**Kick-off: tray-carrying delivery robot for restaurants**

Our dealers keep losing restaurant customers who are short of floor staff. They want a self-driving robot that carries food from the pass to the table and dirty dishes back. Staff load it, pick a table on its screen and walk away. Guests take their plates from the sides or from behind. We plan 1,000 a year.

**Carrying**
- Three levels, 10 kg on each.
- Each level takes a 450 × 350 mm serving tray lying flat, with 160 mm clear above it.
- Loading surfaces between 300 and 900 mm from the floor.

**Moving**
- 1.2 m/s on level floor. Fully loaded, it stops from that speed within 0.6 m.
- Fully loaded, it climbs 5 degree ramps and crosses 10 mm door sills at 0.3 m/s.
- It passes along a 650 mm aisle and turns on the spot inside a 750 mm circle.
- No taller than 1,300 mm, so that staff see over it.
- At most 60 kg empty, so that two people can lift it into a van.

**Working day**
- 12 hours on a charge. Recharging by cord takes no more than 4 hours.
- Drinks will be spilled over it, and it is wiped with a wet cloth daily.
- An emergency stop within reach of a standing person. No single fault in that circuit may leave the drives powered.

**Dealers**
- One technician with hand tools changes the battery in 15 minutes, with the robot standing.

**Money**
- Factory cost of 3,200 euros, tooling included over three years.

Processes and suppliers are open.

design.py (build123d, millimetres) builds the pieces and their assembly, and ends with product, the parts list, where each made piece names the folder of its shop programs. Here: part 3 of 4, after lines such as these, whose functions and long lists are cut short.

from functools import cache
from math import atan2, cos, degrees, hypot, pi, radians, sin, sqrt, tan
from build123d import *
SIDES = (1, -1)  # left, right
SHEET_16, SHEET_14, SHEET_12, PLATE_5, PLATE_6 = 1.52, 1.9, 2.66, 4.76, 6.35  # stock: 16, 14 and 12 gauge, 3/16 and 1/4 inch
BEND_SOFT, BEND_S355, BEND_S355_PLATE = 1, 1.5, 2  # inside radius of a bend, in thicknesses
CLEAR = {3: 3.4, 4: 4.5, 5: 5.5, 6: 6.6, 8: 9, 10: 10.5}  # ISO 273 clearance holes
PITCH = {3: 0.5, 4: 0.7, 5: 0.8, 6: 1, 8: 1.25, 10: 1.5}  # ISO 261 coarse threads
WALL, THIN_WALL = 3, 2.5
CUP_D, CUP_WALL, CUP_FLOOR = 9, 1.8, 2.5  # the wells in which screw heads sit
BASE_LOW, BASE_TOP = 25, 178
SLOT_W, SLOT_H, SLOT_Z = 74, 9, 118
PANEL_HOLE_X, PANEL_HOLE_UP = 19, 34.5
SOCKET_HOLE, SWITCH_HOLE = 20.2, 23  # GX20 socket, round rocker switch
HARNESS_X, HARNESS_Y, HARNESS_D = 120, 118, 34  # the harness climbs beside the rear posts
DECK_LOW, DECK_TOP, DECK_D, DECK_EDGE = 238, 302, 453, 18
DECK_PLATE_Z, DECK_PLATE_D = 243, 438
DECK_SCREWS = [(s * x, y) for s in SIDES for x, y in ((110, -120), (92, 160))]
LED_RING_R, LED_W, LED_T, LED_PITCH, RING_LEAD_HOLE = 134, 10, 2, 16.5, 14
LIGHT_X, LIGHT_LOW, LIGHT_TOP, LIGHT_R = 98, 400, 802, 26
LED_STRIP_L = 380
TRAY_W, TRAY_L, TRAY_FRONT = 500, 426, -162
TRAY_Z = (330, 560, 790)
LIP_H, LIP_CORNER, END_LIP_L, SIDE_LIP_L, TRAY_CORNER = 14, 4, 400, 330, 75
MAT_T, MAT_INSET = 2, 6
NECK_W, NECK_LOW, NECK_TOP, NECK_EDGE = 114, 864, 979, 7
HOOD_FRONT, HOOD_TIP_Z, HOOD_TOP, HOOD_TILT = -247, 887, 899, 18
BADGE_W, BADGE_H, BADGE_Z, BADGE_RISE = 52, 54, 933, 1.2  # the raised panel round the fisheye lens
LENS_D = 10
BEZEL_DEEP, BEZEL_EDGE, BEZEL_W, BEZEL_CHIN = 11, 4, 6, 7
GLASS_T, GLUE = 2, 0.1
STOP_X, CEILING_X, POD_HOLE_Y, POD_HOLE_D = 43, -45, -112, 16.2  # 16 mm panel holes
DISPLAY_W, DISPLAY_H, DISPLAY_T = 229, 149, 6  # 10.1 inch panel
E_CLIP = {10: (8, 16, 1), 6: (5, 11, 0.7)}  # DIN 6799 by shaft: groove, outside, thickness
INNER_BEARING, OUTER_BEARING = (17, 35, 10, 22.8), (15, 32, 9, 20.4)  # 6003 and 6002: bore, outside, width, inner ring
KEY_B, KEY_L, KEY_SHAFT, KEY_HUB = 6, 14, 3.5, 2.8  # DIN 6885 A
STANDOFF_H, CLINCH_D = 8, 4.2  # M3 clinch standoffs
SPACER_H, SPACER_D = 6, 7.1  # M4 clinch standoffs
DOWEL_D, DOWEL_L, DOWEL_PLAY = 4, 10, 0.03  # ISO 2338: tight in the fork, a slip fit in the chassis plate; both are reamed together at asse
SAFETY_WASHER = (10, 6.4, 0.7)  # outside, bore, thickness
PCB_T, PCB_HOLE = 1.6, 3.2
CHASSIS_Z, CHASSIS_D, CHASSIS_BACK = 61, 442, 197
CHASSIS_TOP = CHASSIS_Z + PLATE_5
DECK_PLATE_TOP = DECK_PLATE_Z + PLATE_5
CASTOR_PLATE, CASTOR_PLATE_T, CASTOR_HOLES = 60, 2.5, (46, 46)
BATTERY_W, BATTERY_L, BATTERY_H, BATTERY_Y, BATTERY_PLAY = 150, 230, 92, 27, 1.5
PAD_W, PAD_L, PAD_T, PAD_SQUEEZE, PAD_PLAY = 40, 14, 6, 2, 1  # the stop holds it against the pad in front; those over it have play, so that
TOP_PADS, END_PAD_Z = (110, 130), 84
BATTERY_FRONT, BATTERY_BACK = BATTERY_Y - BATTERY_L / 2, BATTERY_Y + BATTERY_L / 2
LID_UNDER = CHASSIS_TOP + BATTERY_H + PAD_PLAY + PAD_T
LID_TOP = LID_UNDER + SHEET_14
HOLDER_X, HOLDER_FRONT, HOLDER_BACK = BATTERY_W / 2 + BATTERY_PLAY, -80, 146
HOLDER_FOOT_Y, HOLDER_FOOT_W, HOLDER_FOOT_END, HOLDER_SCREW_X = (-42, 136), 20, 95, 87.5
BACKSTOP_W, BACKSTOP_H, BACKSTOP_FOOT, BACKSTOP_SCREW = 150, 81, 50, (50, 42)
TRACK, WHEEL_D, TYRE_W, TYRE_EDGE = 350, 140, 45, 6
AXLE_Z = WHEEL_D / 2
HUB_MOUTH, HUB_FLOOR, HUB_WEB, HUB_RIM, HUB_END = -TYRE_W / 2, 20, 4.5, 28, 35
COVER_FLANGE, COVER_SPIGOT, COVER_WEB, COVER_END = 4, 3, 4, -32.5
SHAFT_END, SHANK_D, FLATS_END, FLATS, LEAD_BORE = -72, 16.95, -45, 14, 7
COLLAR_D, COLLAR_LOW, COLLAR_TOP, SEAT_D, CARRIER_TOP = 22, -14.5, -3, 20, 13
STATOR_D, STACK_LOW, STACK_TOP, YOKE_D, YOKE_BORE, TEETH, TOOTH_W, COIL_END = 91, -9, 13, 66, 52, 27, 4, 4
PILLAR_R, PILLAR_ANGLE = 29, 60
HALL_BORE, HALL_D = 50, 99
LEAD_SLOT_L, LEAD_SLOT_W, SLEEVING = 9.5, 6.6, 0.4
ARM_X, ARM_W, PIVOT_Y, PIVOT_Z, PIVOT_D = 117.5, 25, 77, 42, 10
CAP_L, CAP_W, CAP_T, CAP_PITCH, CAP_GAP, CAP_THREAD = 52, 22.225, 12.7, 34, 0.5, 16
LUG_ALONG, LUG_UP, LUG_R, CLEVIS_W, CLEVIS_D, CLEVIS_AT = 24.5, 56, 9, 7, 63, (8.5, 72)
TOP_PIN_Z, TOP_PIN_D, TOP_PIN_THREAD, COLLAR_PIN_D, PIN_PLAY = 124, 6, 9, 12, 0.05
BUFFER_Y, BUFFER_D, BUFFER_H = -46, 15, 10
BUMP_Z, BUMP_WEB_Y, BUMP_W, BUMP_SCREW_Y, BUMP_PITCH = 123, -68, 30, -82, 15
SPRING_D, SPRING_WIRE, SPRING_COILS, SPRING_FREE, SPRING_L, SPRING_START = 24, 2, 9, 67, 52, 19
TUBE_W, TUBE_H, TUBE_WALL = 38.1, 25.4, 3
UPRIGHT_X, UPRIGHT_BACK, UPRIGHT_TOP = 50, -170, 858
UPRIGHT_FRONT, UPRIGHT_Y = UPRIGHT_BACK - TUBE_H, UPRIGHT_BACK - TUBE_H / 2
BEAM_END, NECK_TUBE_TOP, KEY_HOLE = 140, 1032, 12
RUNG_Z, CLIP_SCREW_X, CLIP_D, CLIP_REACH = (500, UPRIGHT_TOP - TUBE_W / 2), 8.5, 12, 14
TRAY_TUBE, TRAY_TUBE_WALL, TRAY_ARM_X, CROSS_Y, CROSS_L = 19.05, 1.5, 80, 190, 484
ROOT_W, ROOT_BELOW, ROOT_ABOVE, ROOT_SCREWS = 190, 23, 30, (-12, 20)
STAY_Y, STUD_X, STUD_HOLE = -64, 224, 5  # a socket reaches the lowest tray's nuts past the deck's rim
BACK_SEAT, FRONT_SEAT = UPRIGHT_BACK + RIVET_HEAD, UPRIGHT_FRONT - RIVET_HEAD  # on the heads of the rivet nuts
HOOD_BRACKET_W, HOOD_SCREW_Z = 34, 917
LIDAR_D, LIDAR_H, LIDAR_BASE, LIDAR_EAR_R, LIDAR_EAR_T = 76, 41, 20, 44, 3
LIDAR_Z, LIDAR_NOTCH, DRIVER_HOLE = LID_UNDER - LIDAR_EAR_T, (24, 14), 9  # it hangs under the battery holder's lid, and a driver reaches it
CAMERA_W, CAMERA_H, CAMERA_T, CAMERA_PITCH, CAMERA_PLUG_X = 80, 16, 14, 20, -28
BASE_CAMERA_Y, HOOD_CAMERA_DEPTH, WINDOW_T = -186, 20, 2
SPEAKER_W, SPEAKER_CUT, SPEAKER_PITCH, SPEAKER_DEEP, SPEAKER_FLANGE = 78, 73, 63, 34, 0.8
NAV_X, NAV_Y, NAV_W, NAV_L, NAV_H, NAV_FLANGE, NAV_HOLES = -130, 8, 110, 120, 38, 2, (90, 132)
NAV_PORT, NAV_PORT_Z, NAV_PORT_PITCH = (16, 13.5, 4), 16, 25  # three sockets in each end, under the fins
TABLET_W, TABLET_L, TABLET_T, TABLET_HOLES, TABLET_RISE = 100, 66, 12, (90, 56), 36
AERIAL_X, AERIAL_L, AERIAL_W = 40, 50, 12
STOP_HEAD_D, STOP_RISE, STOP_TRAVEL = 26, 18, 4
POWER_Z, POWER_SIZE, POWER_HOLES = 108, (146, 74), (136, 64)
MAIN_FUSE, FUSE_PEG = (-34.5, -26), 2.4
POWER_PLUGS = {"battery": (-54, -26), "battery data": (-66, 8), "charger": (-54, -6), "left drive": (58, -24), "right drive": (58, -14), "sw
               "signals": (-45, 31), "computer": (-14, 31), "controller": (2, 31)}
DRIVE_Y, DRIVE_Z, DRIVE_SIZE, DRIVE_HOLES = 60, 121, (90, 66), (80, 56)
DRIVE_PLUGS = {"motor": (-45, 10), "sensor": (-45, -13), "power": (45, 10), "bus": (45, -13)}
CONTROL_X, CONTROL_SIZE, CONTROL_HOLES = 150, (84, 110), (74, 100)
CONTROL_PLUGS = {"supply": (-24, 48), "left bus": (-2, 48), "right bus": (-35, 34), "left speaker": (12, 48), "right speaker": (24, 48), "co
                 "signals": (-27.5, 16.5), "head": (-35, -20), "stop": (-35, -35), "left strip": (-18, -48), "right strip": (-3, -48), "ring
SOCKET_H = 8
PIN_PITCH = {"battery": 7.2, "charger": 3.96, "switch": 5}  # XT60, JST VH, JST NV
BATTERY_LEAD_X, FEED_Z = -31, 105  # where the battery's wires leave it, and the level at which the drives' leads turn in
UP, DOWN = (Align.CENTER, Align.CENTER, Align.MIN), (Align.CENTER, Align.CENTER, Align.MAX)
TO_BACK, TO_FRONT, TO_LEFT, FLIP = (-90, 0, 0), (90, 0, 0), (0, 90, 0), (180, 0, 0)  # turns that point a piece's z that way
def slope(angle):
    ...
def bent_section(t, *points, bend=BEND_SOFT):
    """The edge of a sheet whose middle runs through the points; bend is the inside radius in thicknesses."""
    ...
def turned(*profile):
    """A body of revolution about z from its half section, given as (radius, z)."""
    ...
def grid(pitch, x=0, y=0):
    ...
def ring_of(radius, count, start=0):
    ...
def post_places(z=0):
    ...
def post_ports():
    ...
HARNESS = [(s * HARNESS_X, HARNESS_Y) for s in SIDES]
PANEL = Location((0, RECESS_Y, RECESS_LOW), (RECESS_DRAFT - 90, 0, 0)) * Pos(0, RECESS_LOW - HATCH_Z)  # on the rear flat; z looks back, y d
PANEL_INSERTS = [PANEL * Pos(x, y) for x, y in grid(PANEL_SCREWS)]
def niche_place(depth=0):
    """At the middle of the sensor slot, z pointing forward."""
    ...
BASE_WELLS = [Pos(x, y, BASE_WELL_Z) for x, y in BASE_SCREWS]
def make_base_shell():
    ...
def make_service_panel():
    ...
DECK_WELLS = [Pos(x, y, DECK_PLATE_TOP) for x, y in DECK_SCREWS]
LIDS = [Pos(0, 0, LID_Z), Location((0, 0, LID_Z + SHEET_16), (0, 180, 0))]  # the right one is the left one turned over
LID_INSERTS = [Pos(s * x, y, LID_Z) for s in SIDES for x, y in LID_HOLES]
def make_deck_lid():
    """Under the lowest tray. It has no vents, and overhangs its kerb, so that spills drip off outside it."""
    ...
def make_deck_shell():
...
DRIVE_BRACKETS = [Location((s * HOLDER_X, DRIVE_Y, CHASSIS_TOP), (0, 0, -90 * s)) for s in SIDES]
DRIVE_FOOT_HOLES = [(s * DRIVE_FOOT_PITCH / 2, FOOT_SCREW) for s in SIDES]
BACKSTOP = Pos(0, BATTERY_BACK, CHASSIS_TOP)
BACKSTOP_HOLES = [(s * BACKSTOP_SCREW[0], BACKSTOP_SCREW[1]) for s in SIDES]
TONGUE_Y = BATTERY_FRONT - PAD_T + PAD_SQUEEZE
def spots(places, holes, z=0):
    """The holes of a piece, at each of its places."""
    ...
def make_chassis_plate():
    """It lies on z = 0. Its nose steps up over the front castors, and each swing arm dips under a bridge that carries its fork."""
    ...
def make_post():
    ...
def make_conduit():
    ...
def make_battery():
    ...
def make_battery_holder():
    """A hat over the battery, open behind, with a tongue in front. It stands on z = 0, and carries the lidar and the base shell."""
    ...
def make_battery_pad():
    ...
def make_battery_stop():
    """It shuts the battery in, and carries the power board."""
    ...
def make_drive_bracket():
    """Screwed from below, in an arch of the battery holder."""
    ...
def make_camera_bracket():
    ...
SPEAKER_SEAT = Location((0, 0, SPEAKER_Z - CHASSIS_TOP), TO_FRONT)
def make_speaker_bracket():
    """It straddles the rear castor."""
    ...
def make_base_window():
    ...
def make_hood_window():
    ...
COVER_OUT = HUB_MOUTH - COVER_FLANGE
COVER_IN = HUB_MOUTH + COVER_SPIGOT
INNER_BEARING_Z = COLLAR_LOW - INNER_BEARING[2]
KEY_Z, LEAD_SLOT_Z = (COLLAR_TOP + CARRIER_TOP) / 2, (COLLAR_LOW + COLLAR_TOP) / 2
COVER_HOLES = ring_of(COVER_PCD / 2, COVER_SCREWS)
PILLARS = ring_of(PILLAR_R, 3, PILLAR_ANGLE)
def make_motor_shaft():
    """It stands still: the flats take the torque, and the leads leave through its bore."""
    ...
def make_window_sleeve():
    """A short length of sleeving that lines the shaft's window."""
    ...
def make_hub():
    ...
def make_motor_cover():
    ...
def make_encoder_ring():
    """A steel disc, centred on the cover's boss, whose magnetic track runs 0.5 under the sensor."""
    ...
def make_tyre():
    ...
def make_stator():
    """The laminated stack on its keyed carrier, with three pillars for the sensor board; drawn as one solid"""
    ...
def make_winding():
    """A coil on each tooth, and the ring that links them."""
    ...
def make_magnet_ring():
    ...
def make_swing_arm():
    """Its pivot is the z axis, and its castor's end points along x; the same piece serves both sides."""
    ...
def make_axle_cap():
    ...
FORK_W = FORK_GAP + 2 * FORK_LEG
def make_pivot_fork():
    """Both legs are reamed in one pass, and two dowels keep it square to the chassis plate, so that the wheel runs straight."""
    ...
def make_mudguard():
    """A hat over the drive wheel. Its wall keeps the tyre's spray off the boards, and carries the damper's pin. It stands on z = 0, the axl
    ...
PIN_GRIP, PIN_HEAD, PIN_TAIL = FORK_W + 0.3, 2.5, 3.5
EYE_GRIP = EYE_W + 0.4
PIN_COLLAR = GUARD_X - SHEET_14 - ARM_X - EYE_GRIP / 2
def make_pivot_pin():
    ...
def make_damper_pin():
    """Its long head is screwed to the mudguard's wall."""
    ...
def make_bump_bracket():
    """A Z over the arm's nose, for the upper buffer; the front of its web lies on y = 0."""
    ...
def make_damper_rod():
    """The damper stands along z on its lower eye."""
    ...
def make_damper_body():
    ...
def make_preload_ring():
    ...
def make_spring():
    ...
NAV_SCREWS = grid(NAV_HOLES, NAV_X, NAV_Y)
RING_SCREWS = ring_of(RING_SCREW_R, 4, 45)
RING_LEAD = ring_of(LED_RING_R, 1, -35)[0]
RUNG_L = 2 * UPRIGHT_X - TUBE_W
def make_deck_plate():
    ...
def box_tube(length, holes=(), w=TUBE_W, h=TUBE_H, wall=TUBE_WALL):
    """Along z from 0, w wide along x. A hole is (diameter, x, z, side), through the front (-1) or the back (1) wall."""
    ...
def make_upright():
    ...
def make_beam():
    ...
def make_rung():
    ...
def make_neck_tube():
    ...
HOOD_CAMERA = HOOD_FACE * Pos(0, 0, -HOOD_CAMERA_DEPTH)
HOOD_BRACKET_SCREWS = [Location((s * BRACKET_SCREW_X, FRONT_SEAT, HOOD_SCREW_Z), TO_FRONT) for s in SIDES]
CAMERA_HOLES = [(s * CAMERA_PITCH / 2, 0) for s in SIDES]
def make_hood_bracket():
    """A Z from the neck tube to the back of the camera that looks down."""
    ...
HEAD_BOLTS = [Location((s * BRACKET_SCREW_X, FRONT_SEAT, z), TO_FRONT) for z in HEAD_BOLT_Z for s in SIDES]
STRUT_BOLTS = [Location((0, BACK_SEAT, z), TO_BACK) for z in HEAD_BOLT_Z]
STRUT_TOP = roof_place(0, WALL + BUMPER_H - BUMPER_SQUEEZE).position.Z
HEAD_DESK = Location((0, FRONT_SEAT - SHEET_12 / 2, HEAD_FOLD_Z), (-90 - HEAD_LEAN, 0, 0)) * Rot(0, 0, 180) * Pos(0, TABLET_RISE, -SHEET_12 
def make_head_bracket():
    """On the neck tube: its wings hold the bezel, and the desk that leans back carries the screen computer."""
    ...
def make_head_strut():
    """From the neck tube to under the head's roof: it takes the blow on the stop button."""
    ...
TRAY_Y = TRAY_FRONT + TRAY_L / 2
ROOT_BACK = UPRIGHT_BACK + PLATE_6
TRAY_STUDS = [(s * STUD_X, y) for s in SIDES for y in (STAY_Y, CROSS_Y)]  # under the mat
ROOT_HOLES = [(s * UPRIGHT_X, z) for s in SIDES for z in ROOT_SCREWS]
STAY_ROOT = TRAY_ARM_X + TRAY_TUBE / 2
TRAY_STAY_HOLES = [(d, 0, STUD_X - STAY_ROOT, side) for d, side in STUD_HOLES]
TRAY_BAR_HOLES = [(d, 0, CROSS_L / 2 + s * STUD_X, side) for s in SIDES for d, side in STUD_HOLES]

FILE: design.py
def tray_floor(inset):
    """Four straight edges, and an arc across each corner."""
    x, y, end, side = TRAY_W / 2 - inset, TRAY_L / 2 - inset, END_LIP_L / 2, SIDE_LIP_L / 2
    with BuildSketch() as floor:
        with BuildLine():
            Line((0, y), (end, y))
            RadiusArc((end, y), (x, side), TRAY_CORNER)
            Line((x, side), (x, 0))
            mirror(about=Plane.XZ)
            mirror(about=Plane.YZ)
        make_face()
    return floor.sketch


def make_tray():
    t = SHEET_16
    with BuildPart() as tray:
        extrude(tray_floor((BEND_S355 + 1) * t), t)
        for plane, half, length in ((Plane.XZ, TRAY_W / 2, SIDE_LIP_L), (Plane.YZ, TRAY_L / 2, END_LIP_L)):
            with BuildSketch(plane):
                for s in SIDES:
                    add(bent_section(t, (s * (half - 4 * t), t / 2), (s * (half - t / 2), t / 2), (s * (half - t / 2), LIP_H), bend=BEND_S355))
            extrude(amount=length / 2, both=True)
        fillet(tray.edges().group_by(Axis.Z)[-1].filter_by(lambda e: e.length < 2 * t), LIP_CORNER)
        with Locations(*[(x, y - TRAY_Y) for x, y in TRAY_STUDS]):
            Cylinder(2, 3 * t, mode=Mode.SUBTRACT)
    return tray.part


def make_tray_mat():
    with BuildPart() as mat:
        extrude(tray_floor(MAT_INSET), MAT_T)
    return mat.part


def make_root_plate():
    with BuildPart() as plate:
        with BuildSketch():
            with Locations((0, -ROOT_BELOW)):
                RectangleRounded(ROOT_W, ROOT_BELOW + ROOT_ABOVE, 4, align=(Align.CENTER, Align.MIN))
            with Locations(*ROOT_HOLES):
                Circle(3, mode=Mode.SUBTRACT)
        extrude(amount=PLATE_6)
    return plate.part


def make_tray_arm():
    return box_tube(CROSS_Y - TRAY_TUBE / 2 - ROOT_BACK, (), TRAY_TUBE, TRAY_TUBE, TRAY_TUBE_WALL)


def make_tray_stay():
    return box_tube(CROSS_L / 2 - STAY_ROOT, TRAY_STAY_HOLES, TRAY_TUBE, TRAY_TUBE, TRAY_TUBE_WALL)


def make_tray_bar():
    return box_tube(CROSS_L, TRAY_BAR_HOLES, TRAY_TUBE, TRAY_TUBE, TRAY_TUBE_WALL)


# ---------------------------------------------------------------- boards


def bare_board(size, holes):
    with BuildPart() as board:
        with BuildSketch():
            RectangleRounded(*size, 3)
            with Locations(*grid(holes)):
                Circle(PCB_HOLE / 2, mode=Mode.SUBTRACT)
        extrude(amount=PCB_T)
    return board.part


def make_power_board():
    with BuildPart() as board:
        add(bare_board(POWER_SIZE, POWER_HOLES))
        with Locations(MAIN_FUSE):
            Hole(FUSE_PEG / 2)
    return board.part


def make_drive_board():
    return bare_board(DRIVE_SIZE, DRIVE_HOLES)


def make_control_board():
    return bare_board(CONTROL_SIZE, CONTROL_HOLES)


def make_hall_board():
    with BuildPart() as board:
        with BuildSketch():
            Circle(HALL_D / 2)
            Circle(HALL_BORE / 2, mode=Mode.SUBTRACT)
            with Locations(*PILLARS):
                Circle(PCB_HOLE / 2, mode=Mode.SUBTRACT)
        extrude(amount=PCB_T)
    return board.part


# ---------------------------------------------------------------- bought electrics


def make_lidar():
    r = LIDAR_D / 2
    with BuildPart() as lidar:
        add(turned((0, 0), (r, 0), (r, LIDAR_BASE), (r - 3, LIDAR_BASE + 1), (r - 4.5, LIDAR_H), (0, LIDAR_H)))
        fillet(lidar.edges().group_by(Axis.Z)[-1], 3)
        with BuildSketch():
            for turn in (45, -45):
                SlotCenterToCenter(2 * LIDAR_EAR_R, 8, rotation=turn)
            with Locations(*LIDAR_HOLES):
                Circle(CLEAR[3] / 2, mode=Mode.SUBTRACT)
        extrude(amount=LIDAR_EAR_T)
    return lidar.part


def make_depth_camera():
    """Its back lies on z = 0."""
    with BuildPart() as camera:
        with BuildSketch():
            SlotOverall(CAMERA_W, CAMERA_H)
        extrude(amount=CAMERA_T)
        with Locations(*[(x, 0, CAMERA_T) for x in (-25, -8, 8, 25)]):
            Hole(3, 0.8)
        with Locations(*CAMERA_HOLES):
            Cylinder(1.5, 6, align=UP, mode=Mode.SUBTRACT)
    return camera.part


def make_fisheye_camera():
    """A lens on a board, whose front lies on z = 0."""
    reach = FISHEYE_BOARD_Y - BADGE_Y + BADGE_RISE
    with BuildPart() as camera:
        with BuildSketch():
            RectangleRounded(FISHEYE_HOLES + 4, FISHEYE_HOLES + 4, 1.5)
            with GridLocations(FISHEYE_HOLES, FISHEYE_HOLES, 2, 2):
                Circle(1.2, mode=Mode.SUBTRACT)
        extrude(amount=-PCB_T)
        Cylinder(7, reach - 7, align=UP)
        Cylinder(LENS_D / 2, reach + 1, align=UP)
        fillet(camera.edges().group_by(Axis.Z)[-1], 2)
    return camera.part


def make_ceiling_camera():
    """Its barrel comes up through the roof, whose top is z = 0."""
    with BuildPart() as camera:
        add(turned((0, 4), (5, 4), (5.5, 5), (8, 5), (8, -WALL), (0, -WALL)))
        with Locations((0, 0, -WALL)):
            Box(26, 26, 20, align=DOWN)
        fillet(camera.edges().filter_by(Axis.Z).filter_by(lambda e: e.length > 15), 3)
    return camera.part


def make_camera_ring():
    with BuildPart() as ring:
        add(turned((8, 0), (13, 0), (13, 3), (11.5, 5), (8, 5)))
    return ring.part


def make_stop_body():
    """The collar of a 16 mm stop button seats on z = 0."""
    with BuildPart() as body:
        add(turned((0, -9.5), (8, -9.5), (8, 0), (15, 0), (15, 2), (10, 4), (6.7, 4), (6.7, -3), (0, -3)))
    return body.part


def make_stop_head():
    with BuildPart() as head:
        with Locations((0, 0, STOP_RISE)):
            Cylinder(STOP_HEAD_D / 2, STOP_RISE - 4 - STOP_TRAVEL, align=DOWN)
        fillet(head.edges().group_by(Axis.Z)[-1], 3)
        with Locations((0, 0, STOP_TRAVEL - 2.9)):
            Cylinder(6.55, STOP_RISE / 2, align=UP)
    return head.part


def make_stop_contacts():
    with BuildPart() as contacts:
        with Locations((0, 0, -9.5)):
            Box(18, 18, 18.5, align=DOWN)
        fillet(contacts.edges().filter_by(Axis.Z), 2)
        with Locations(*[(x, y, -28) for x, y in grid((8.8, 6))]):
            Box(2.8, 0.5, 6, align=DOWN)
    return contacts.part


def make_panel_nut(thread, flats, height):
    with BuildPart() as nut:
        add(hexagon(flats, height))
        Hole(thread / 2)
    return nut.part


CHARGE_PINS = ring_of(5.5, 3, 90)


def make_charge_socket():
    """GX20 with three pins: plus, minus, and a pilot that the charger's plug joins to minus. The panel's back lies on z = 0."""
    with BuildPart() as socket:
        add(turned((0, -8.5), (10, -8.5), (10, -2.5), (12, -2.5), (12, 0), (10, 0), (10, 13), (8.5, 13), (8.5, 1), (0, 1)))
        with Locations(*[(x, y, -13.5) for x, y in CHARGE_PINS]):
            Cylinder(1.25, 24.5, align=UP)
    return socket.part


def make_switch_body():
    """A round snap-in rocker switch; the panel's front lies on z = 0."""
    r = SWITCH_HOLE / 2 - 0.15
    with BuildPart() as body:
        add(turned((0, -17), (r, -17), (r, 0), (13, 0), (13, 1.2), (12, 2.2), (0, 2.2)))
        with BuildSketch(Plane.XZ):
            Polygon((-r, -SHEET_16), (-r - 0.9, -SHEET_16 - 0.4), (0.2 - r, -16), (r - 0.2, -16), (r + 0.9, -SHEET_16 - 0.4), (r, -SHEET_16), align=None)
        extrude(amount=2.5, both=True)
        Sphere(9.8, mode=Mode.SUBTRACT)
        with Locations(*[(0, s * 3.5, -17) for s in SIDES]):
            Box(6.3, 0.8, 8, align=DOWN)
    return body.part


def make_switch_rocker():
    with BuildPart() as rocker:
        Sphere(9.6)
        with BuildSketch(Plane.YZ):
            Polygon((-12, -5), (12, -5), (12, 6.3), (0, 2), (-12, 2), align=None)
        extrude(amount=12, both=True, mode=Mode.INTERSECT)
    return rocker.part


def make_speaker():
    """The back of its flange lies on z = 0."""
    r = SPEAKER_CUT / 2 - 0.6
    with BuildPart() as speaker:
        with BuildSketch():
            RectangleRounded(SPEAKER_W - 4, SPEAKER_W - 4, 5)
            Circle(SPEAKER_W / 2)
            Circle(r - 2, mode=Mode.SUBTRACT)
            with GridLocations(SPEAKER_PITCH, SPEAKER_PITCH, 2, 2):
                Circle(2, mode=Mode.SUBTRACT)
        extrude(amount=SPEAKER_FLANGE)
        add(turned((0, -SPEAKER_DEEP), (25, -SPEAKER_DEEP), (25, -20), (28, -20), (r, 0), (r, 2), (r - 4, 3), (r - 7, 1), (10, -16), (5, -13.5), (0, -13)))
    return speaker.part


def make_nav_computer():
    """A finned, fanless box on two flanges."""
    with BuildPart() as case:
        Box(NAV_W, NAV_L, NAV_H, align=UP)
        with Locations((0, 0, NAV_H)), GridLocations(10, 0, 10, 1):
            Box(6, NAV_L, 8, align=DOWN, mode=Mode.SUBTRACT)
        with Locations((0, 0, NAV_PORT_Z)), GridLocations(NAV_PORT_PITCH, NAV_L, 3, 2):
            Box(NAV_PORT[0], 2 * NAV_PORT[2], NAV_PORT[1], mode=Mode.SUBTRACT)
        with BuildSketch():
            RectangleRounded(NAV_W, NAV_HOLES[1] + 12, 4)
            with Locations(*grid(NAV_HOLES)):
                Circle(CLEAR[4] / 2, mode=Mode.SUBTRACT)
        extrude(amount=NAV_FLANGE)
    return case.part


def make_screen_computer():
    """A single board with its sink and sockets."""
    with BuildPart() as computer:
        add(bare_board((TABLET_W, TABLET_L), TABLET_HOLES))
        for size in ((TABLET_HOLES[0] - 12, TABLET_L, TABLET_T - 3), (TABLET_W, TABLET_HOLES[1] - 12, TABLET_T - 3), (40, 40, TABLET_T)):
            Box(*size, align=UP)
    return computer.part


def make_display():
    with BuildPart() as panel:
        Box(DISPLAY_W, DISPLAY_H, DISPLAY_T, align=DOWN)
    return panel.part


def make_aerial():
    with BuildPart() as aerial:
        Box(AERIAL_L, AERIAL_W, 1, align=UP)
    return aerial.part


def make_led_strip():
    with BuildPart() as strip:
        Box(LED_W, LED_STRIP_L, LED_T / 4, align=UP)
        with GridLocations(0, LED_PITCH, 1, int(LED_STRIP_L / LED_PITCH)):
            Box(5, 5, LED_T, align=UP)
    return strip.part


def make_led_ring():
    with BuildPart() as ring:
        add(make_sleeve(2 * LED_RING_R + LED_W, 2 * LED_RING_R - LED_W, LED_T / 2))
        with PolarLocations(LED_RING_R, int(2 * pi * LED_RING_R / LED_PITCH)):
            Box(5, 5, LED_T, align=UP)
    return ring.part


# ---------------------------------------------------------------- where the pieces go


def on(places, z=0, turn=(0, 0, 0)):
    """The same places, z further along their own axis."""
    return [place * Location((0, 0, z), turn) for place in places]


def level(holes, z, turn=(0, 0, 0)):
    return [Location((x, y, z), turn) for x, y in holes]


ARMS = [Plane((s * ARM_X, PIVOT_Y, PIVOT_Z), x_dir=(0, 1, 0), z_dir=(1, 0, 0)).location for s in SIDES]
MOTORS = [Plane((s * TRACK / 2, 0, AXLE_Z), x_dir=(0, 0, 1), z_dir=(s, 0, 0)).location for s in SIDES]
DAMPER_WAY = Vector(0, -PIVOT_Y - LUG_ALONG, TOP_PIN_Z - PIVOT_Z - LUG_UP).normalized()
DAMPERS = [Plane((s * ARM_X, PIVOT_Y + LUG_ALONG, PIVOT_Z + LUG_UP), x_dir=(1, 0, 0), z_dir=DAMPER_WAY).location for s in SIDES]
PIVOT_PINS, DAMPER_PINS = [[Plane((s * (ARM_X + reach), y, z), x_dir=(0, 0, -1), z_dir=(s, 0, 0)).location for s in SIDES]
                           for reach, y, z in ((FORK_W / 2, PIVOT_Y, PIVOT_Z), (EYE_GRIP / 2, 0, TOP_PIN_Z))]
CAPS = [Location((s * ARM_X, 0, AXLE_Z - FLATS / 2), (180, 0, 90)) for s in SIDES]
BUFFERS = level([(s * ARM_X, BUFFER_Y) for s in SIDES], CHASSIS_TOP, FLIP) + level([(s * ARM_X, BUFFER_Y) for s in SIDES], BUMP_Z)
BATTERY_PADS = level(grid(TOP_PADS, 0, BATTERY_Y), LID_UNDER - PAD_T, (0, 0, 90)) + [Location((0, TONGUE_Y, CHASSIS_TOP + END_PAD_Z), TO_BACK)]
SPEAKERS = [place * SPEAKER_SEAT for place in SPEAKER_BRACKETS]
BASE_CAMERA = Location((0, BASE_CAMERA_Y, SLOT_Z), TO_FRONT)
POWER_BOARD = Location((0, BACKSTOP.position.Y + STANDOFF_H, POWER_Z), TO_BACK)
DRIVE_BOARDS = [Plane((s * (HOLDER_X + STANDOFF_H), DRIVE_Y, DRIVE_Z), x_dir=(0, 1, 0), z_dir=(s, 0, 0)).location for s in SIDES]
CONTROL_BOARD = Pos(CONTROL_X, 0, DECK_PLATE_TOP + STANDOFF_H)
BOARD_SEATS = spots([CONTROL_BOARD], grid(CONTROL_HOLES)) + spots([POWER_BOARD], grid(POWER_HOLES)) + spots(DRIVE_BOARDS, grid(DRIVE_HOLES)) + spots([HEAD_DESK], grid(TABLET_HOLES), STANDOFF_H)
SPEAKER_STUDS = spots(SPEAKERS, grid((SPEAKER_PITCH, SPEAKER_PITCH)))
CHARGE_SOCKET, MAIN_SWITCH = PANEL * Pos(PANEL_HOLE_X, -PANEL_HOLE_UP), PANEL * Pos(-PANEL_HOLE_X, -PANEL_HOLE_UP, SHEET_16)
RUNGS = [Location((-RUNG_L / 2, UPRIGHT_Y, z), TO_LEFT) for z in RUNG_Z]
CLIPS = [Location((s * CLIP_SCREW_X, FRONT_SEAT, z), TO_FRONT) * Rot(0, 0, 90 - 90 * s) for z in RUNG_Z for s in SIDES]

LED_STRIPS = [Plane((s * (UPRIGHT_X + TUBE_W / 2 + GLUE), UPRIGHT_Y, (LIGHT_LOW + LIGHT_TOP) / 2), x_dir=(0, s, 0), z_dir=(s, 0, 0)).location for s in SIDES]
ROOT_PLATES = [Location((0, ROOT_BACK, z), TO_FRONT) for z in TRAY_Z]
FISHEYE = Location((0, FISHEYE_BOARD_Y, BADGE_Z), TO_FRONT)
GLASS = face_plane(LEDGE_FRONT - GLUE).location
DISPLAY = GLASS * Pos(0, BEZEL_CHIN / 2, -GLUE)
STOP_BUTTON, CEILING_CAMERA = roof_place(STOP_X), roof_place(CEILING_X)
AERIALS = [POD_BACK * Location((s * AERIAL_X, -20, -WALL - GLUE), FLIP) for s in SIDES]


# ---------------------------------------------------------------- cables


def run(d, *corners, body="chassis"):
    """The points of a cable that runs straight from corner to corner and bends round each at 3.5 diameters."""
    corners = [Vector(corner) for corner in corners]
    ways = [(b - a).normalized() for a, b in zip(corners, corners[1:])]
    points = [(corners[0], ways[0])]
    for corner, before, after in zip(corners[1:], ways, ways[1:]):
        tangent = 3.5 * d * slope(before.get_angle(after) / 2)
        points += [(corner - before * tangent, before), (corner + after * tangent, after)]
    return [[body, [round(v, 2) for v in point], [round(v, 3) for v in way]] for point, way in points + [(corners[-1], ways[-1])]]


def cable(d, *corners, finish="black rubber"):
    return {"d": d, "finish": finish, "through": run(d, *corners)}


def at(place, x=0, y=0, z=0):
    return (place * Pos(x, y, z)).position


def over(point, z):
    return Vector(point.X, point.Y, z)


def motor_leads(k, side):
    """Three phases and the sensor lead: from the stator through the shaft, then in a slack loop to the drive board. They get their outer plugs on the bench, once they are threaded."""
    motor, board, leads = MOTORS[k], DRIVE_BOARDS[k], []
    for lane, (up, aside, end, plug, pin) in enumerate(((-1, -1, -1, "motor", 1), (1, -1, 0, "motor", 0), (-1, 1, 1, "motor", -1), (1, 1, 1.7, "sensor", 0))):
        d, reach, z = (1.8, YOKE_D / 2, STACK_LOW - 1.5) if plug == "motor" else (2.2, PILLAR_R, COLLAR_LOW + 1.2)
        x, y, turn = 1.3 * up, 1.3 * aside, LEAD_SLOT_Z + 0.6 - 1.3 * up
        inside = [(reach, 7.7 * end, z), (reach - 6, 7.7 * end, z), (COLLAR_D / 2 + 2, y, turn), (x, y, turn), (x, y, SHAFT_END - 1)]
        socket = at(board, DRIVE_PLUGS[plug][0], DRIVE_PLUGS[plug][1] + 3.5 * pin, PCB_T + 2.5)
        loop = Vector(socket.X, -26 + 3 * lane, socket.Z)
        through = run(d, *[at(motor, *point) for point in inside], body=f"{side} arm") + run(d, over(loop, AXLE_Z + 26), loop, socket)
        leads.append({"d": d, "finish": ("yellow plastic", "green plastic", "blue plastic", "black rubber")[lane], "through": through})
    return leads


def harness():
    """Each lead of several wires is one round cable here; its keyed plugs, its service slack and the ties that hold it are left out"""
    power = {name: at(POWER_BOARD, x, y, PCB_T + SOCKET_H) for name, (x, y) in POWER_PLUGS.items()}
    control = {name: at(CONTROL_BOARD, x, y, PCB_T + SOCKET_H) for name, (x, y) in CONTROL_PLUGS.items()}
    under, above, bay = LID_TOP - 9, DECK_TOP - 14, 182  # the levels at which cables run in the base and in the deck, and where they turn behind the power board
    nav_z, front, hood = DECK_PLATE_TOP + NAV_PORT_Z, FRONT_SEAT - CLIP_D / 2 - 1.2, HOOD_SCREW_Z + 10

    def climb(side, out, back, low, top):  # through a conduit, across the lidar gap
        return [(side * (HARNESS_X + 6 * out), HARNESS_Y + 6 * back, z) for z in (low, top)]

    def down_to(name, z=above):
        return [over(control[name], z), control[name]]

    def into_nav(port, end=1, reach=30):  # straight for the length of a plug, into the rear (1) or the front end
        return [(NAV_X + port * NAV_PORT_PITCH, NAV_Y + end * (NAV_L / 2 + out), nav_z) for out in (reach, -NAV_PORT[2])]

    def from_nav(port, z):  # out of its front end, and up over the beam
        plug, socket = into_nav(port, -1, 40 - 8 * port)
        return [socket, plug, (NAV_X + NAV_W / 2 - 4, plug[1], z)]

    def column(side, lane, y, z):  # from between the beams up to the neck, through the clips
        x = side * (CLIP_SCREW_X + CLIP_REACH + 2.7 * lane)
        return [(x, y, z), (x, UPRIGHT_Y, z), (x, UPRIGHT_Y, TRAY_Z[0]), (x, front, TRAY_Z[0] + 60), (x, front, hood), (x + side * 6, UPRIGHT_Y, NECK_TOP), (x + side * 6, UPRIGHT_Y, NECK_TUBE_TOP + 12)]

    def tablet(x, y=-TABLET_L / 2, z=5):
        return at(HEAD_DESK, -x, y, STANDOFF_H + z)

    def into_power(name, y):
        return [(power[name].X, y, power[name].Z), power[name]]

    def from_power(name, side, lane=0):  # up between the plugs, and over the loudspeaker
        return [*into_power(name, bay + lane)[::-1], (side * 60, bay + lane, under + 2), (side * (HOLDER_X + 14), HOLDER_BACK + 6, under + 2)]

    lead, data = [Vector(x, BATTERY_BACK, BACKSTOP.position.Z + BACKSTOP_H + 4) for x in (BATTERY_LEAD_X, POWER_PLUGS["battery data"][0])]
    cables = [cable(2.5, data, (data.X, bay - 10, data.Z), *into_power("battery data", bay - 10))]
    for s, finish in zip(SIDES, ("red plastic", "black plastic")):  # the battery's plus and minus: single wires of 12 AWG
        corners = [lead, (lead.X, bay - 4.5, lead.Z), *into_power("battery", bay - 4.5)]
        cables.append(cable(4, *[Vector(corner) + (s * PIN_PITCH["battery"] / 2, 0, 0) for corner in corners], finish=finish))
    ends = [("charger", 2.8, pin - 1, at(CHARGE_SOCKET, *CHARGE_PINS[pin], -13.5), finish) for pin, finish in enumerate(("black plastic", "red plastic", "white plastic"))]
    ends += [("switch", 2, s / 2, at(MAIN_SWITCH, s * 2, s * 3.5, -25), "red plastic") for s in SIDES]
    for name, d, pin, end, finish in ends:  # a wire from each pin of the charging socket, and from each tab of the main switch
        pad, turn = power[name] + (PIN_PITCH[name] * pin, 0, 0), end.Y - 3.5 * d - 0.5
        cables.append(cable(d, end, (end.X, turn, end.Z), (pad.X, turn, pad.Z), pad, finish=finish))
    for k, (s, side) in enumerate(zip(SIDES, ("left", "right"))):
        feed, bus = [at(DRIVE_BOARDS[k], *DRIVE_PLUGS[name], PCB_T + 2.5) for name in ("power", "bus")]
        tag, behind = [at(SPEAKERS[k], 0, 26.5, z) for z in (-20, -42)]
        strip, lane = at(LED_STRIPS[k], 0, -LED_STRIP_L / 2, 1.5), s * 10
        cables += motor_leads(k, side) + [
            cable(4.5, feed, feed + (0, 20, 0), (s * (HOLDER_X + 5), HOLDER_BACK + 4, FEED_Z), (s * HOLDER_X, bay + 12, FEED_Z),
                  *into_power(f"{side} drive", bay + 12), finish="red plastic"),
            cable(3.5, bus, bus + (0, 18, 0), *climb(s, -1, -1, under - 20, above - 4), *down_to(f"{side} bus", above - 4)),
            cable(3, tag, behind + (0, 0, 2), *climb(s, 0, 0, under + 8, above + 4), *down_to(f"{side} speaker", above + 4)),
            cable(2.5, *down_to(f"{side} strip", above + 2 * s)[::-1], (lane, DECK_SCREWS[0][1], above + 2 * s), (lane, UPRIGHT_Y, above - 4), (lane, UPRIGHT_Y, TRAY_Z[0] - 10),
                  (lane, front - 6, TRAY_Z[0] + 20), (strip.X + s * 5, front - 6, TRAY_Z[0] + 32), strip - (0, 0, 26), strip)]
    camera, hood_plug = at(BASE_CAMERA, CAMERA_PLUG_X), at(HOOD_CAMERA, CAMERA_PLUG_X)
    lidar, lane, fisheye = Vector(-LIDAR_D / 2, 0, LID_TOP + 4.2), -HOLDER_SCREW_X, at(FISHEYE, 0, FISHEYE_HOLES / 2 + 2, -PCB_T / 2)
    stop, ceiling, screen = at(STOP_BUTTON, z=-34), at(CEILING_CAMERA, z=-WALL - 20), at(DISPLAY, TABLET_W / 2 + 15, 38, -DISPLAY_T)
    link, ethernet, hood_lead = [from_nav(port, z) for port, z in ((1, above + 4), (0, above - 4), (-1, above - 4))]
    hood_lane = column(-1, 1, *hood_lead[-1][1:])
    return cables + [
        cable(4.5, *from_power("controller", 1), *climb(1, -1, 1, under + 2, above), *down_to("supply")),
        cable(4.5, *from_power("signals", 1, 5), *climb(1, 1, 1, under + 2, above - 6), *down_to("signals", above - 6)),
        cable(4, *from_power("computer", -1), *climb(-1, -1, 1, under + 2, nav_z), *into_nav(1)),
        cable(4, lidar, lidar + (-HOLDER_X, 0, 0), *climb(-1, 1, -1, under, nav_z), *into_nav(0)),
        cable(4, camera, camera + (0, 42, 0), (lane, BATTERY_FRONT - 20, DRIVE_Z + 10), (lane, HOLDER_FRONT + 10, LID_TOP), (lane, DRIVE_Y, LID_TOP), *climb(-1, 1, 1, under, nav_z), *into_nav(-1)),
        cable(4, *link, (0, link[-1][1], above + 4), *down_to("computer", above + 4)),
        cable(2.5, *down_to("ring")[::-1], (*RING_LEAD, above), (*RING_LEAD, DECK_PLATE_Z)),
        cable(4.5, *down_to("head", above - 4)[::-1], *column(1, -1, control["head"].Y, above - 4), tablet(25)),
        cable(4.5, *down_to("stop", above - 4)[::-1], *column(1, 1, control["stop"].Y, above - 4), stop - (0, 0, 36), stop, finish="yellow plastic"),
        cable(4.5, *ethernet, *column(-1, -1, *ethernet[-1][1:]), tablet(-25), finish="blue plastic"),
        cable(4, *hood_lead, *hood_lane[:4], (hood_lane[3][0], front, hood_plug.Z + (front - hood_plug.Y) * slope(HOOD_TILT)), hood_plug),
        cable(3, fisheye, fisheye + (0, 0, 14), (-36, front - 2, NECK_TOP + 4), (-38, UPRIGHT_Y, NECK_TOP + 22), (-38, UPRIGHT_Y, NECK_TUBE_TOP + 12), tablet(-36)),
        cable(3, ceiling, ceiling - (0, 0, 34), tablet(-35, 0, TABLET_T - 3)),
        cable(1, screen, tablet(TABLET_W / 2 + 15, 0), tablet(TABLET_W / 2, 0), finish="white plastic"),
        *[cable(1.2, at(aerial, z=1), at(aerial, z=20), tablet(s * 30, -18, TABLET_T - 3)) for s, aerial in zip(SIDES, AERIALS)]]


if __name__ == "__main__":
    post, fork, guard, bump_bracket, speaker_bracket, speaker, pad = make_post(), make_pivot_fork(), make_mudguard(), make_bump_bracket(), make_speaker_bracket(), make_speaker(), make_battery_pad()
    shaft, hub, cover, tyre, stator, winding, magnets = make_motor_shaft(), make_hub(), make_motor_cover(), make_tyre(), make_stator(), make_winding(), make_magnet_ring()
    arm, cap, bush, damper_rod, damper_body = make_swing_arm(), make_axle_cap(), make_bush(), make_damper_rod(), make_damper_body()
    insert, dowel, clinch_nut = make_insert(), make_dowel(), make_clinch_nut()
    drive_bracket, lid, conduit, tray_stay = make_drive_bracket(), make_deck_lid(), make_conduit(), make_tray_stay()
    upright, beam, rung, root_plate, tray_arm, tray_bar, plug = make_upright(), make_beam(), make_rung(), make_root_plate(), make_tray_arm(), make_tray_bar(), make_tube_plug()
    tray, mat, diffuser, strip, camera, clip = make_tray(), make_tray_mat(), make_side_diffuser(), make_led_strip(), make_depth_camera(), make_cable_clip()
    standoff, clinch, spacer, washer = make_standoff(), make_sleeve(CLINCH_D, 3, STANDOFF_H), make_sleeve(SPACER_D, 4, SPACER_H), make_sleeve(*SAFETY_WASHER)
    inner_rings, outer_rings = [[make_sleeve(ring, bore, width), make_sleeve(outside, ring + 0.2, width)] for bore, outside, width, ring in (INNER_BEARING, OUTER_BEARING)]
    tray_tube_z = [z - TRAY_TUBE / 2 for z in TRAY_Z]
    assembly = Compound(children=[
        Pos(0, 0, CHASSIS_Z) * make_chassis_plate(),  # Chassis plate-1
        *[place * make_front_castor_plate() for place in FRONT_CASTORS],  # Front castor plate
        *[place * make_front_castor_fork() for place in FRONT_CASTORS],  # Front castor fork
        *[place * FRONT_CASTOR_AXLE * make_front_castor_wheel() for place in FRONT_CASTORS],  # Front castor wheel
        *[place * make_button_screw(6, 8) for place in on(spots(FRONT_CASTORS, grid(CASTOR_HOLES)), -CASTOR_PLATE_T, FLIP)],  # Castor screw
        *[place * make_castor_stem() for place in REAR_CASTORS],  # Castor stem
        *[place * make_castor_hood() for place in REAR_CASTORS],  # Castor hood
        *[place * CASTOR_AXLE * make_castor_wheel() for place in REAR_CASTORS],  # Castor wheel
        Pos(0, BATTERY_Y, CHASSIS_TOP) * make_battery(),  # Battery-1
        *[place * pad for place in BATTERY_PADS],  # Battery pad
        Pos(0, 0, CHASSIS_TOP) * make_battery_holder(),  # Battery holder-1
        *[place * make_button_screw(5, 8) for place in level(HOLDER_HOLES, CHASSIS_TOP + SHEET_14)],  # Holder screw
        BACKSTOP * make_battery_stop(),  # Battery stop-1
        *[place * make_button_screw(5, 8) for place in spots([BACKSTOP], BACKSTOP_HOLES, SHEET_14)],  # Battery stop screw
        *[place * drive_bracket for place in DRIVE_BRACKETS],  # Drive bracket
        *[place * spacer for place in on(BASE_WELLS, -SPACER_H) + spots(DRIVE_BRACKETS, DRIVE_FOOT_HOLES)],  # Clinch spacer
        *[place * make_button_screw(4, 10) for place in on(spots(DRIVE_BRACKETS, DRIVE_FOOT_HOLES), -PLATE_5, FLIP)],  # Drive bracket screw
        *[place * fork for place in FORKS],  # Pivot fork
        *[place * make_button_screw(5, 12) for place in spots(FORKS, FORK_HOLES, PLATE_5)],  # Fork screw
        *[place * dowel for place in spots(FORKS, FORK_DOWELS, PLATE_5 - DOWEL_L - 1)],  # Fork dowel
        *[place * guard for place in GUARDS],  # Mudguard
        *[place * make_button_screw(5, 8) for place in spots(GUARDS, GUARD_HOLES, SHEET_14)],  # Mudguard screw
        *[place * bump_bracket for place in BUMP_BRACKETS],  # Bump bracket
        *[place * make_button_screw(5, 8) for place in spots(BUMP_BRACKETS, BUMP_HOLES, SHEET_12)],  # Bump bracket screw
        *[place * make_buffer() for place in BUFFERS],  # Buffer
        *[place * make_buffer_stud() for place in BUFFERS],  # Buffer stud
        *[place * make_nut(4) for place in on(BUFFERS[2:], SHEET_12)],  # Buffer nut
        *[place * arm for place in ARMS],  # Swing arm
        *[place * Rot(turn, 0, 0) * Pos(0, 0, ARM_W / 2) * bush for place in ARMS for turn in (0, 180)],  # Pivot bush
        *[place * make_pivot_pin() for place in PIVOT_PINS],  # Pivot pin
        *[place * make_e_clip(PIVOT_D) for place in on(PIVOT_PINS, -PIN_GRIP - E_CLIP[PIVOT_D][2])],  # Pivot clip
        *[place * cap for place in CAPS],  # Axle cap
        *[place * make_cap_screw(8, 25) for place in spots(CAPS, [(s * CAP_PITCH / 2, 0) for s in SIDES], CAP_T)],  # Axle screw
        *[place * damper_body for place in DAMPERS],  # Damper body
        *[place * damper_rod for place in DAMPERS],  # Damper rod
        *[place * make_spring() for place in on(DAMPERS, SPRING_START)],  # Spring
        *[place * make_preload_ring() for place in on(DAMPERS, SPRING_START + SPRING_L)],  # Preload ring
        *[place * make_shoulder_screw() for place in spots(ARMS, [(LUG_ALONG, LUG_UP)], -CLEVIS_W / 2)],  # Damper screw
        *[place * make_damper_pin() for place in DAMPER_PINS],  # Damper pin
        *[place * make_e_clip(TOP_PIN_D) for place in on(DAMPER_PINS, -EYE_GRIP - E_CLIP[TOP_PIN_D][2])],  # Damper clip
        *[place * make_button_screw(5, 8) for place in on(DAMPER_PINS, PIN_COLLAR + SHEET_14)],  # Damper pin screw
        *[place * shaft for place in MOTORS],  # Motor shaft
        *[place * Location((SEAT_D / 2 - KEY_SHAFT, 0, KEY_Z), TO_LEFT) * make_key() for place in MOTORS],  # Stator key
        *[place * make_sleeve(LEAD_BORE - GLUE, LEAD_BORE - 2 * SLEEVING, COVER_IN - SHAFT_END) for place in on(MOTORS, SHAFT_END - 1)],  # Lead sleeve
        *[place * make_window_sleeve() for place in MOTORS],  # Window sleeve
        *[place * stator for place in MOTORS],  # Stator
        *[place * winding for place in MOTORS],  # Winding
        *[place * make_circlip() for place in on(MOTORS, CARRIER_TOP)],  # Stator circlip
        *[place * make_hall_board() for place in on(MOTORS, COLLAR_LOW - PCB_T)],  # Hall board
        *[place * make_button_screw(3, 6) for place in on(spots(MOTORS, PILLARS), COLLAR_LOW - PCB_T, FLIP)],  # Hall board screw
        *[place * inner_rings[0] for place in on(MOTORS, INNER_BEARING_Z)],  # Cover bearing inner ring
        *[place * inner_rings[1] for place in on(MOTORS, INNER_BEARING_Z)],  # Cover bearing outer ring
        *[place * outer_rings[0] for place in on(MOTORS, HUB_FLOOR)],  # Hub bearing inner ring
        *[place * outer_rings[1] for place in on(MOTORS, HUB_FLOOR)],  # Hub bearing outer ring
        *[place * hub for place in MOTORS],  # Hub
        *[place * magnets for place in MOTORS],  # Magnet ring
        *[place * tyre for place in MOTORS],  # Tyre
        *[place * cover for place in MOTORS],  # Motor cover
        *[place * make_seal() for place in on(MOTORS, COVER_END)],  # Shaft seal
        *[place * make_encoder_ring() for place in on(MOTORS, COVER_IN)],  # Encoder ring
        *[place * make_button_screw(4, 12) for place in on(spots(MOTORS, COVER_HOLES), COVER_OUT, FLIP)],  # Cover screw
        POWER_BOARD * make_power_board(),  # Power board-1
        CONTROL_BOARD * make_control_board(),  # Control board-1
        *[place * make_drive_board() for place in DRIVE_BOARDS],  # Drive board
        HEAD_DESK * Pos(0, 0, STANDOFF_H) * make_screen_computer(),  # Screen computer-1
        *[place * standoff for place in on(BOARD_SEATS[:4], -STANDOFF_H)],  # Standoff
        *[place * clinch for place in on(BOARD_SEATS[4:], -STANDOFF_H)],  # Clinch standoff
        *[place * make_pan_screw(3, 6) for place in on(BOARD_SEATS, PCB_T)],  # Board screw
        CAMERA_BRACKET * make_camera_bracket(),  # Camera bracket-1
        *[place * speaker_bracket for place in SPEAKER_BRACKETS],  # Speaker bracket
        *[place * make_button_screw(5, 8) for place in spots([CAMERA_BRACKET], CAMERA_FOOT_HOLES, SHEET_14) + spots(SPEAKER_BRACKETS, SPEAKER_FOOT_HOLES, SHEET_14)],  # Bracket screw
        *[place * speaker for place in SPEAKERS],  # Loudspeaker
        *[place * make_stud(3, 8) for place in on(SPEAKER_STUDS, -SHEET_14)],  # Speaker stud
        *[place * make_nut(3) for place in on(SPEAKER_STUDS, SPEAKER_FLANGE)],  # Speaker nut
        *[place * camera for place in (BASE_CAMERA, HOOD_CAMERA)],  # Depth camera
        *[place * make_pan_screw(3, 6) for place in on(spots([BASE_CAMERA, HOOD_CAMERA], CAMERA_HOLES), -SHEET_14, FLIP)],  # Camera screw
        Pos(0, 0, LIDAR_Z) * make_lidar(),  # Lidar-1
        *[place * clinch_nut for place in level(LIDAR_HOLES, LID_TOP)],  # Lidar nut
        *[place * make_pan_screw(3, 8) for place in level(LIDAR_HOLES, LIDAR_Z, FLIP)],  # Lidar screw
        *[place * post for place in post_places(CHASSIS_TOP)],  # Post
        *[place * make_cap_screw(6, 16) for place in level(post_ports(), CHASSIS_Z, FLIP) + level(post_ports(), DECK_PLATE_TOP)],  # Post screw
        make_base_shell(),  # Base shell-1
        *[place * make_button_screw(4, 8) for place in on(BASE_WELLS, CUP_FLOOR)],  # Base shell screw
        niche_place(WALL + GLUE + WINDOW_T) * make_base_window(),  # Base window-1
        *[place * insert for place in PANEL_INSERTS + LID_INSERTS],  # Insert
        PANEL * make_service_panel(),  # Service panel-1
        *[place * make_pan_screw(3, 6) for place in on(PANEL_INSERTS + LID_INSERTS, SHEET_16)],  # Panel screw
        CHARGE_SOCKET * make_charge_socket(),  # Charging socket-1
        CHARGE_SOCKET * Pos(0, 0, SHEET_16) * make_panel_nut(20, 23, 2),  # Charging socket nut-1
        MAIN_SWITCH * make_switch_body(),  # Main switch-1
        MAIN_SWITCH * make_switch_rocker(),  # Main switch rocker-1
        Pos(0, 0, DECK_PLATE_Z) * make_deck_plate(),  # Deck plate-1
        *[Pos(s * UPRIGHT_X, UPRIGHT_Y, DECK_PLATE_TOP) * upright for s in SIDES],  # Upright
        *[Location((s * UPRIGHT_X, UPRIGHT_BACK, DECK_PLATE_TOP + TUBE_H / 2), TO_BACK) * beam for s in SIDES],  # Beam
        *[place * rung for place in RUNGS],  # Rung
        Pos(0, UPRIGHT_Y, UPRIGHT_TOP) * make_neck_tube(),  # Neck tube-1
        *[place * make_rivet_nut(4) for place in BACK_WELLS + [NECK_TUBE_WELL] + CLIPS],  # Cover rivet nut
        *[place * make_rivet_nut(5) for place in HOOD_BRACKET_SCREWS + HEAD_BOLTS + STRUT_BOLTS],  # Bracket rivet nut
        *[place * conduit for place in level(HARNESS, BASE_TOP)],  # Conduit
        Location((0, 0, DECK_PLATE_Z - GLUE), FLIP) * make_led_ring(),  # LED ring-1
        make_ring_diffuser(),  # Ring diffuser-1
        *[place * make_button_screw(4, 6) for place in level(RING_SCREWS, DECK_PLATE_Z - THIN_WALL, FLIP)],  # Ring screw
        Pos(NAV_X, NAV_Y, DECK_PLATE_TOP) * make_nav_computer(),  # Navigation computer-1
        *[place * make_button_screw(4, 6) for place in level(NAV_SCREWS, DECK_PLATE_TOP + NAV_FLANGE)],  # Computer screw
        make_deck_shell(),  # Deck shell-1
        *[place * make_button_screw(4, 8) for place in on(DECK_WELLS, CUP_FLOOR)],  # Deck shell screw
        *[place * lid for place in LIDS],  # Deck lid
        make_column_rear(),  # Column rear-1
        *[place * make_button_screw(4, 16) for place in on(BACK_WELLS + [NECK_TUBE_WELL], CUP_FLOOR)],  # Rear cover screw
        *[place * root_plate for place in ROOT_PLATES],  # Root plate
        *[Location((s * TRAY_ARM_X, ROOT_BACK, z), TO_BACK) * tray_arm for z in tray_tube_z for s in SIDES],  # Tray arm
        *[Location((-CROSS_L / 2, CROSS_Y, z), (90, 90, 0)) * tray_bar for z in tray_tube_z],  # Tray bar
        *[Location((s * STAY_ROOT, STAY_Y, z), (90, 90 * s, 0)) * tray_stay for z in tray_tube_z for s in SIDES],  # Tray stay
        *[Location((s * CROSS_L / 2, y, z), (0, 90 * s, 0)) * plug for z in tray_tube_z for s in SIDES for y in (STAY_Y, CROSS_Y)],  # Tube plug
        *[Pos(0, TRAY_Y, z) * tray for z in TRAY_Z],  # Tray
        *[place * make_stud(4, 10) for z in TRAY_Z for place in level(TRAY_STUDS, z + SHEET_16, FLIP)],  # Tray stud
        *[place * make_nut(4) for z in TRAY_Z for place in level(TRAY_STUDS, z - TRAY_TUBE_WALL, FLIP)],  # Tray nut
        *[Pos(0, TRAY_Y, z + SHEET_16) * mat for z in TRAY_Z],  # Tray mat
        *[place * washer for place in spots(ROOT_PLATES, ROOT_HOLES, PLATE_6 + TUBE_WALL)],  # Root washer
        *[place * make_cap_screw(6, 10) for place in spots(ROOT_PLATES, ROOT_HOLES, PLATE_6 + TUBE_WALL + SAFETY_WASHER[2])],  # Root screw
        *[place * strip for place in LED_STRIPS],  # LED strip
        *[place * clip for place in CLIPS],  # Cable clip
        *[place * make_button_screw(4, 16) for place in on(CLIPS, 2.4)],  # Clip screw
        make_hood_bracket(),  # Hood bracket-1
        *[place * make_button_screw(5, 16) for place in on(HOOD_BRACKET_SCREWS, SHEET_14)],  # Hood bracket screw
        make_head_bracket(),  # Head bracket-1
        make_head_strut(),  # Head strut-1
        *[place * make_button_screw(5, 16) for place in on(HEAD_BOLTS + STRUT_BOLTS, SHEET_12)],  # Head bracket screw

        Location((0, POD_HOLE_Y, STRUT_TOP), FLIP) * make_rubber_foot(),  # Strut pad-1
        make_column_front(),  # Column front-1
        *[Location((0, 0, (LIGHT_LOW + LIGHT_TOP) / 2), (0, turn, 0)) * diffuser for turn in (0, 180)],  # Side diffuser
        *[place * make_pan_screw(3.5, 13) for place in on(COLUMN_WELLS + NECK_WELLS, CUP_FLOOR)],  # Column screw
        make_neck_rear(),  # Neck rear-1
        make_neck_front(),  # Neck front-1
        HOOD_FACE * Pos(0, 0, -THIN_WALL - GLUE - WINDOW_T) * make_hood_window(),  # Hood window-1
        FISHEYE * make_fisheye_camera(),  # Fisheye camera-1
        *[place * make_pan_screw(2.2, 6.5) for place in on(spots([FISHEYE], grid((FISHEYE_HOLES, FISHEYE_HOLES))), -PCB_T, FLIP)],  # Fisheye screw
        make_head_bezel(),  # Head bezel-1
        GLASS * make_face_glass(),  # Face glass-1
        DISPLAY * make_display(),  # Display-1
        *[place * make_pan_screw(2.9, 9.5) for place in on(BEZEL_BOSSES, SHEET_12) + on(HEAD_JOIN, 2)],  # Head screw
        make_head_rear(),  # Head rear-1
        *[place * make_aerial() for place in AERIALS],  # Aerial
        CEILING_CAMERA * make_ceiling_camera(),  # Ceiling camera-1
        CEILING_CAMERA * make_camera_ring(),  # Ceiling camera ring-1
        STOP_BUTTON * make_stop_body(),  # Stop button body-1
        STOP_BUTTON * make_stop_head(),  # Stop button head-1
        STOP_BUTTON * Pos(0, 0, -WALL - 4) * make_panel_nut(16, 19, 4),  # Stop button nut-1
        STOP_BUTTON * make_stop_contacts(),  # Stop button contacts-1
    ])

    def made(name, material, finish, **words):
        return {name: {"folder": name.lower().replace(" ", "_"), "material": material, "finish": finish, **words}}

    def bought(name, sold_as, material=None, finish=None, grams=None, **words):
        return {name: {"bought": sold_as, **({"material": material, "finish": finish, "grams": grams} if material else {}), **words}}

    def thread(d, low, top, male=False, pitch=None, x=0, y=0):
        return {"male": male, "d": d, "pitch": pitch or PITCH[d], "from": [x, y, low], "to": [x, y, top]}

    def n(name, *numbers):
        return [f"{name}-{number}" for number in numbers]

    def block(name, size, k=0):
        """The k-th run of so many copies."""
        return n(name, *range(k * size + 1, (k + 1) * size + 1))

    def put(copies, way=None, travel=40):
        step = {"put": [copies] if isinstance(copies, str) else copies}
        return {**step, "from": [round(v, 4) for v in way], "travel": travel} if way else step

    def group(name, *steps):
        return {"group": name, "steps": list(steps)}

    def axis(place, way=1):
        return tuple(place.z_axis.direction * way)

    def xyz(point):
        return [round(v, 3) for v in point]

    def hinge(name, parent, child, point, way, **words):
        return {"name": name, "type": "hinge", "on": parent, "moves": child, "at": xyz(point), "axis": xyz(way), **words}

    ABOVE, BELOW, AHEAD, BEHIND, LEFT, RIGHT = (0, 0, 1), (0, 0, -1), (0, -1, 0), (0, 1, 0), (1, 0, 0), (-1, 0, 0)
    WHITE, BLACK, POWDER, ZINC = "#f2f2f0 plastic", "#141416 plastic", "#1a1a1c paint", "zinc steel"
    S235, S355, DC01 = "mild steel S235", "structural steel S355", "steel DC01"
    CASTOR = "swivel castor, soft polyurethane wheel 50 x 18 on ball bearings, stem M10 x 15, 70 high, 40 kg"
    FRONT_CASTOR = "swivel castor, soft polyurethane wheel 75 x 24 on ball bearings, plate 60 x 60, 100 high, 60 kg"
    MOTOR = "frameless outer-rotor brushless motor 102 x 26, 24 V 150 W, 5 N m"
    DAMPER = "oil damper with threaded body, 105 between eyes, 20 stroke"
    BUFFER = "rubber foot with stud 15 x 10, M4 x 10, 9 kg"
    SOCKET = "charging socket GX20, 3 pins, 10 A"
    SWITCH = "snap-in rocker switch for a 23 mm hole, on-off, 16 A"
    STOP = "emergency stop button 16 mm, 26 mm head, twist release, 2 NC"

    pieces = {}
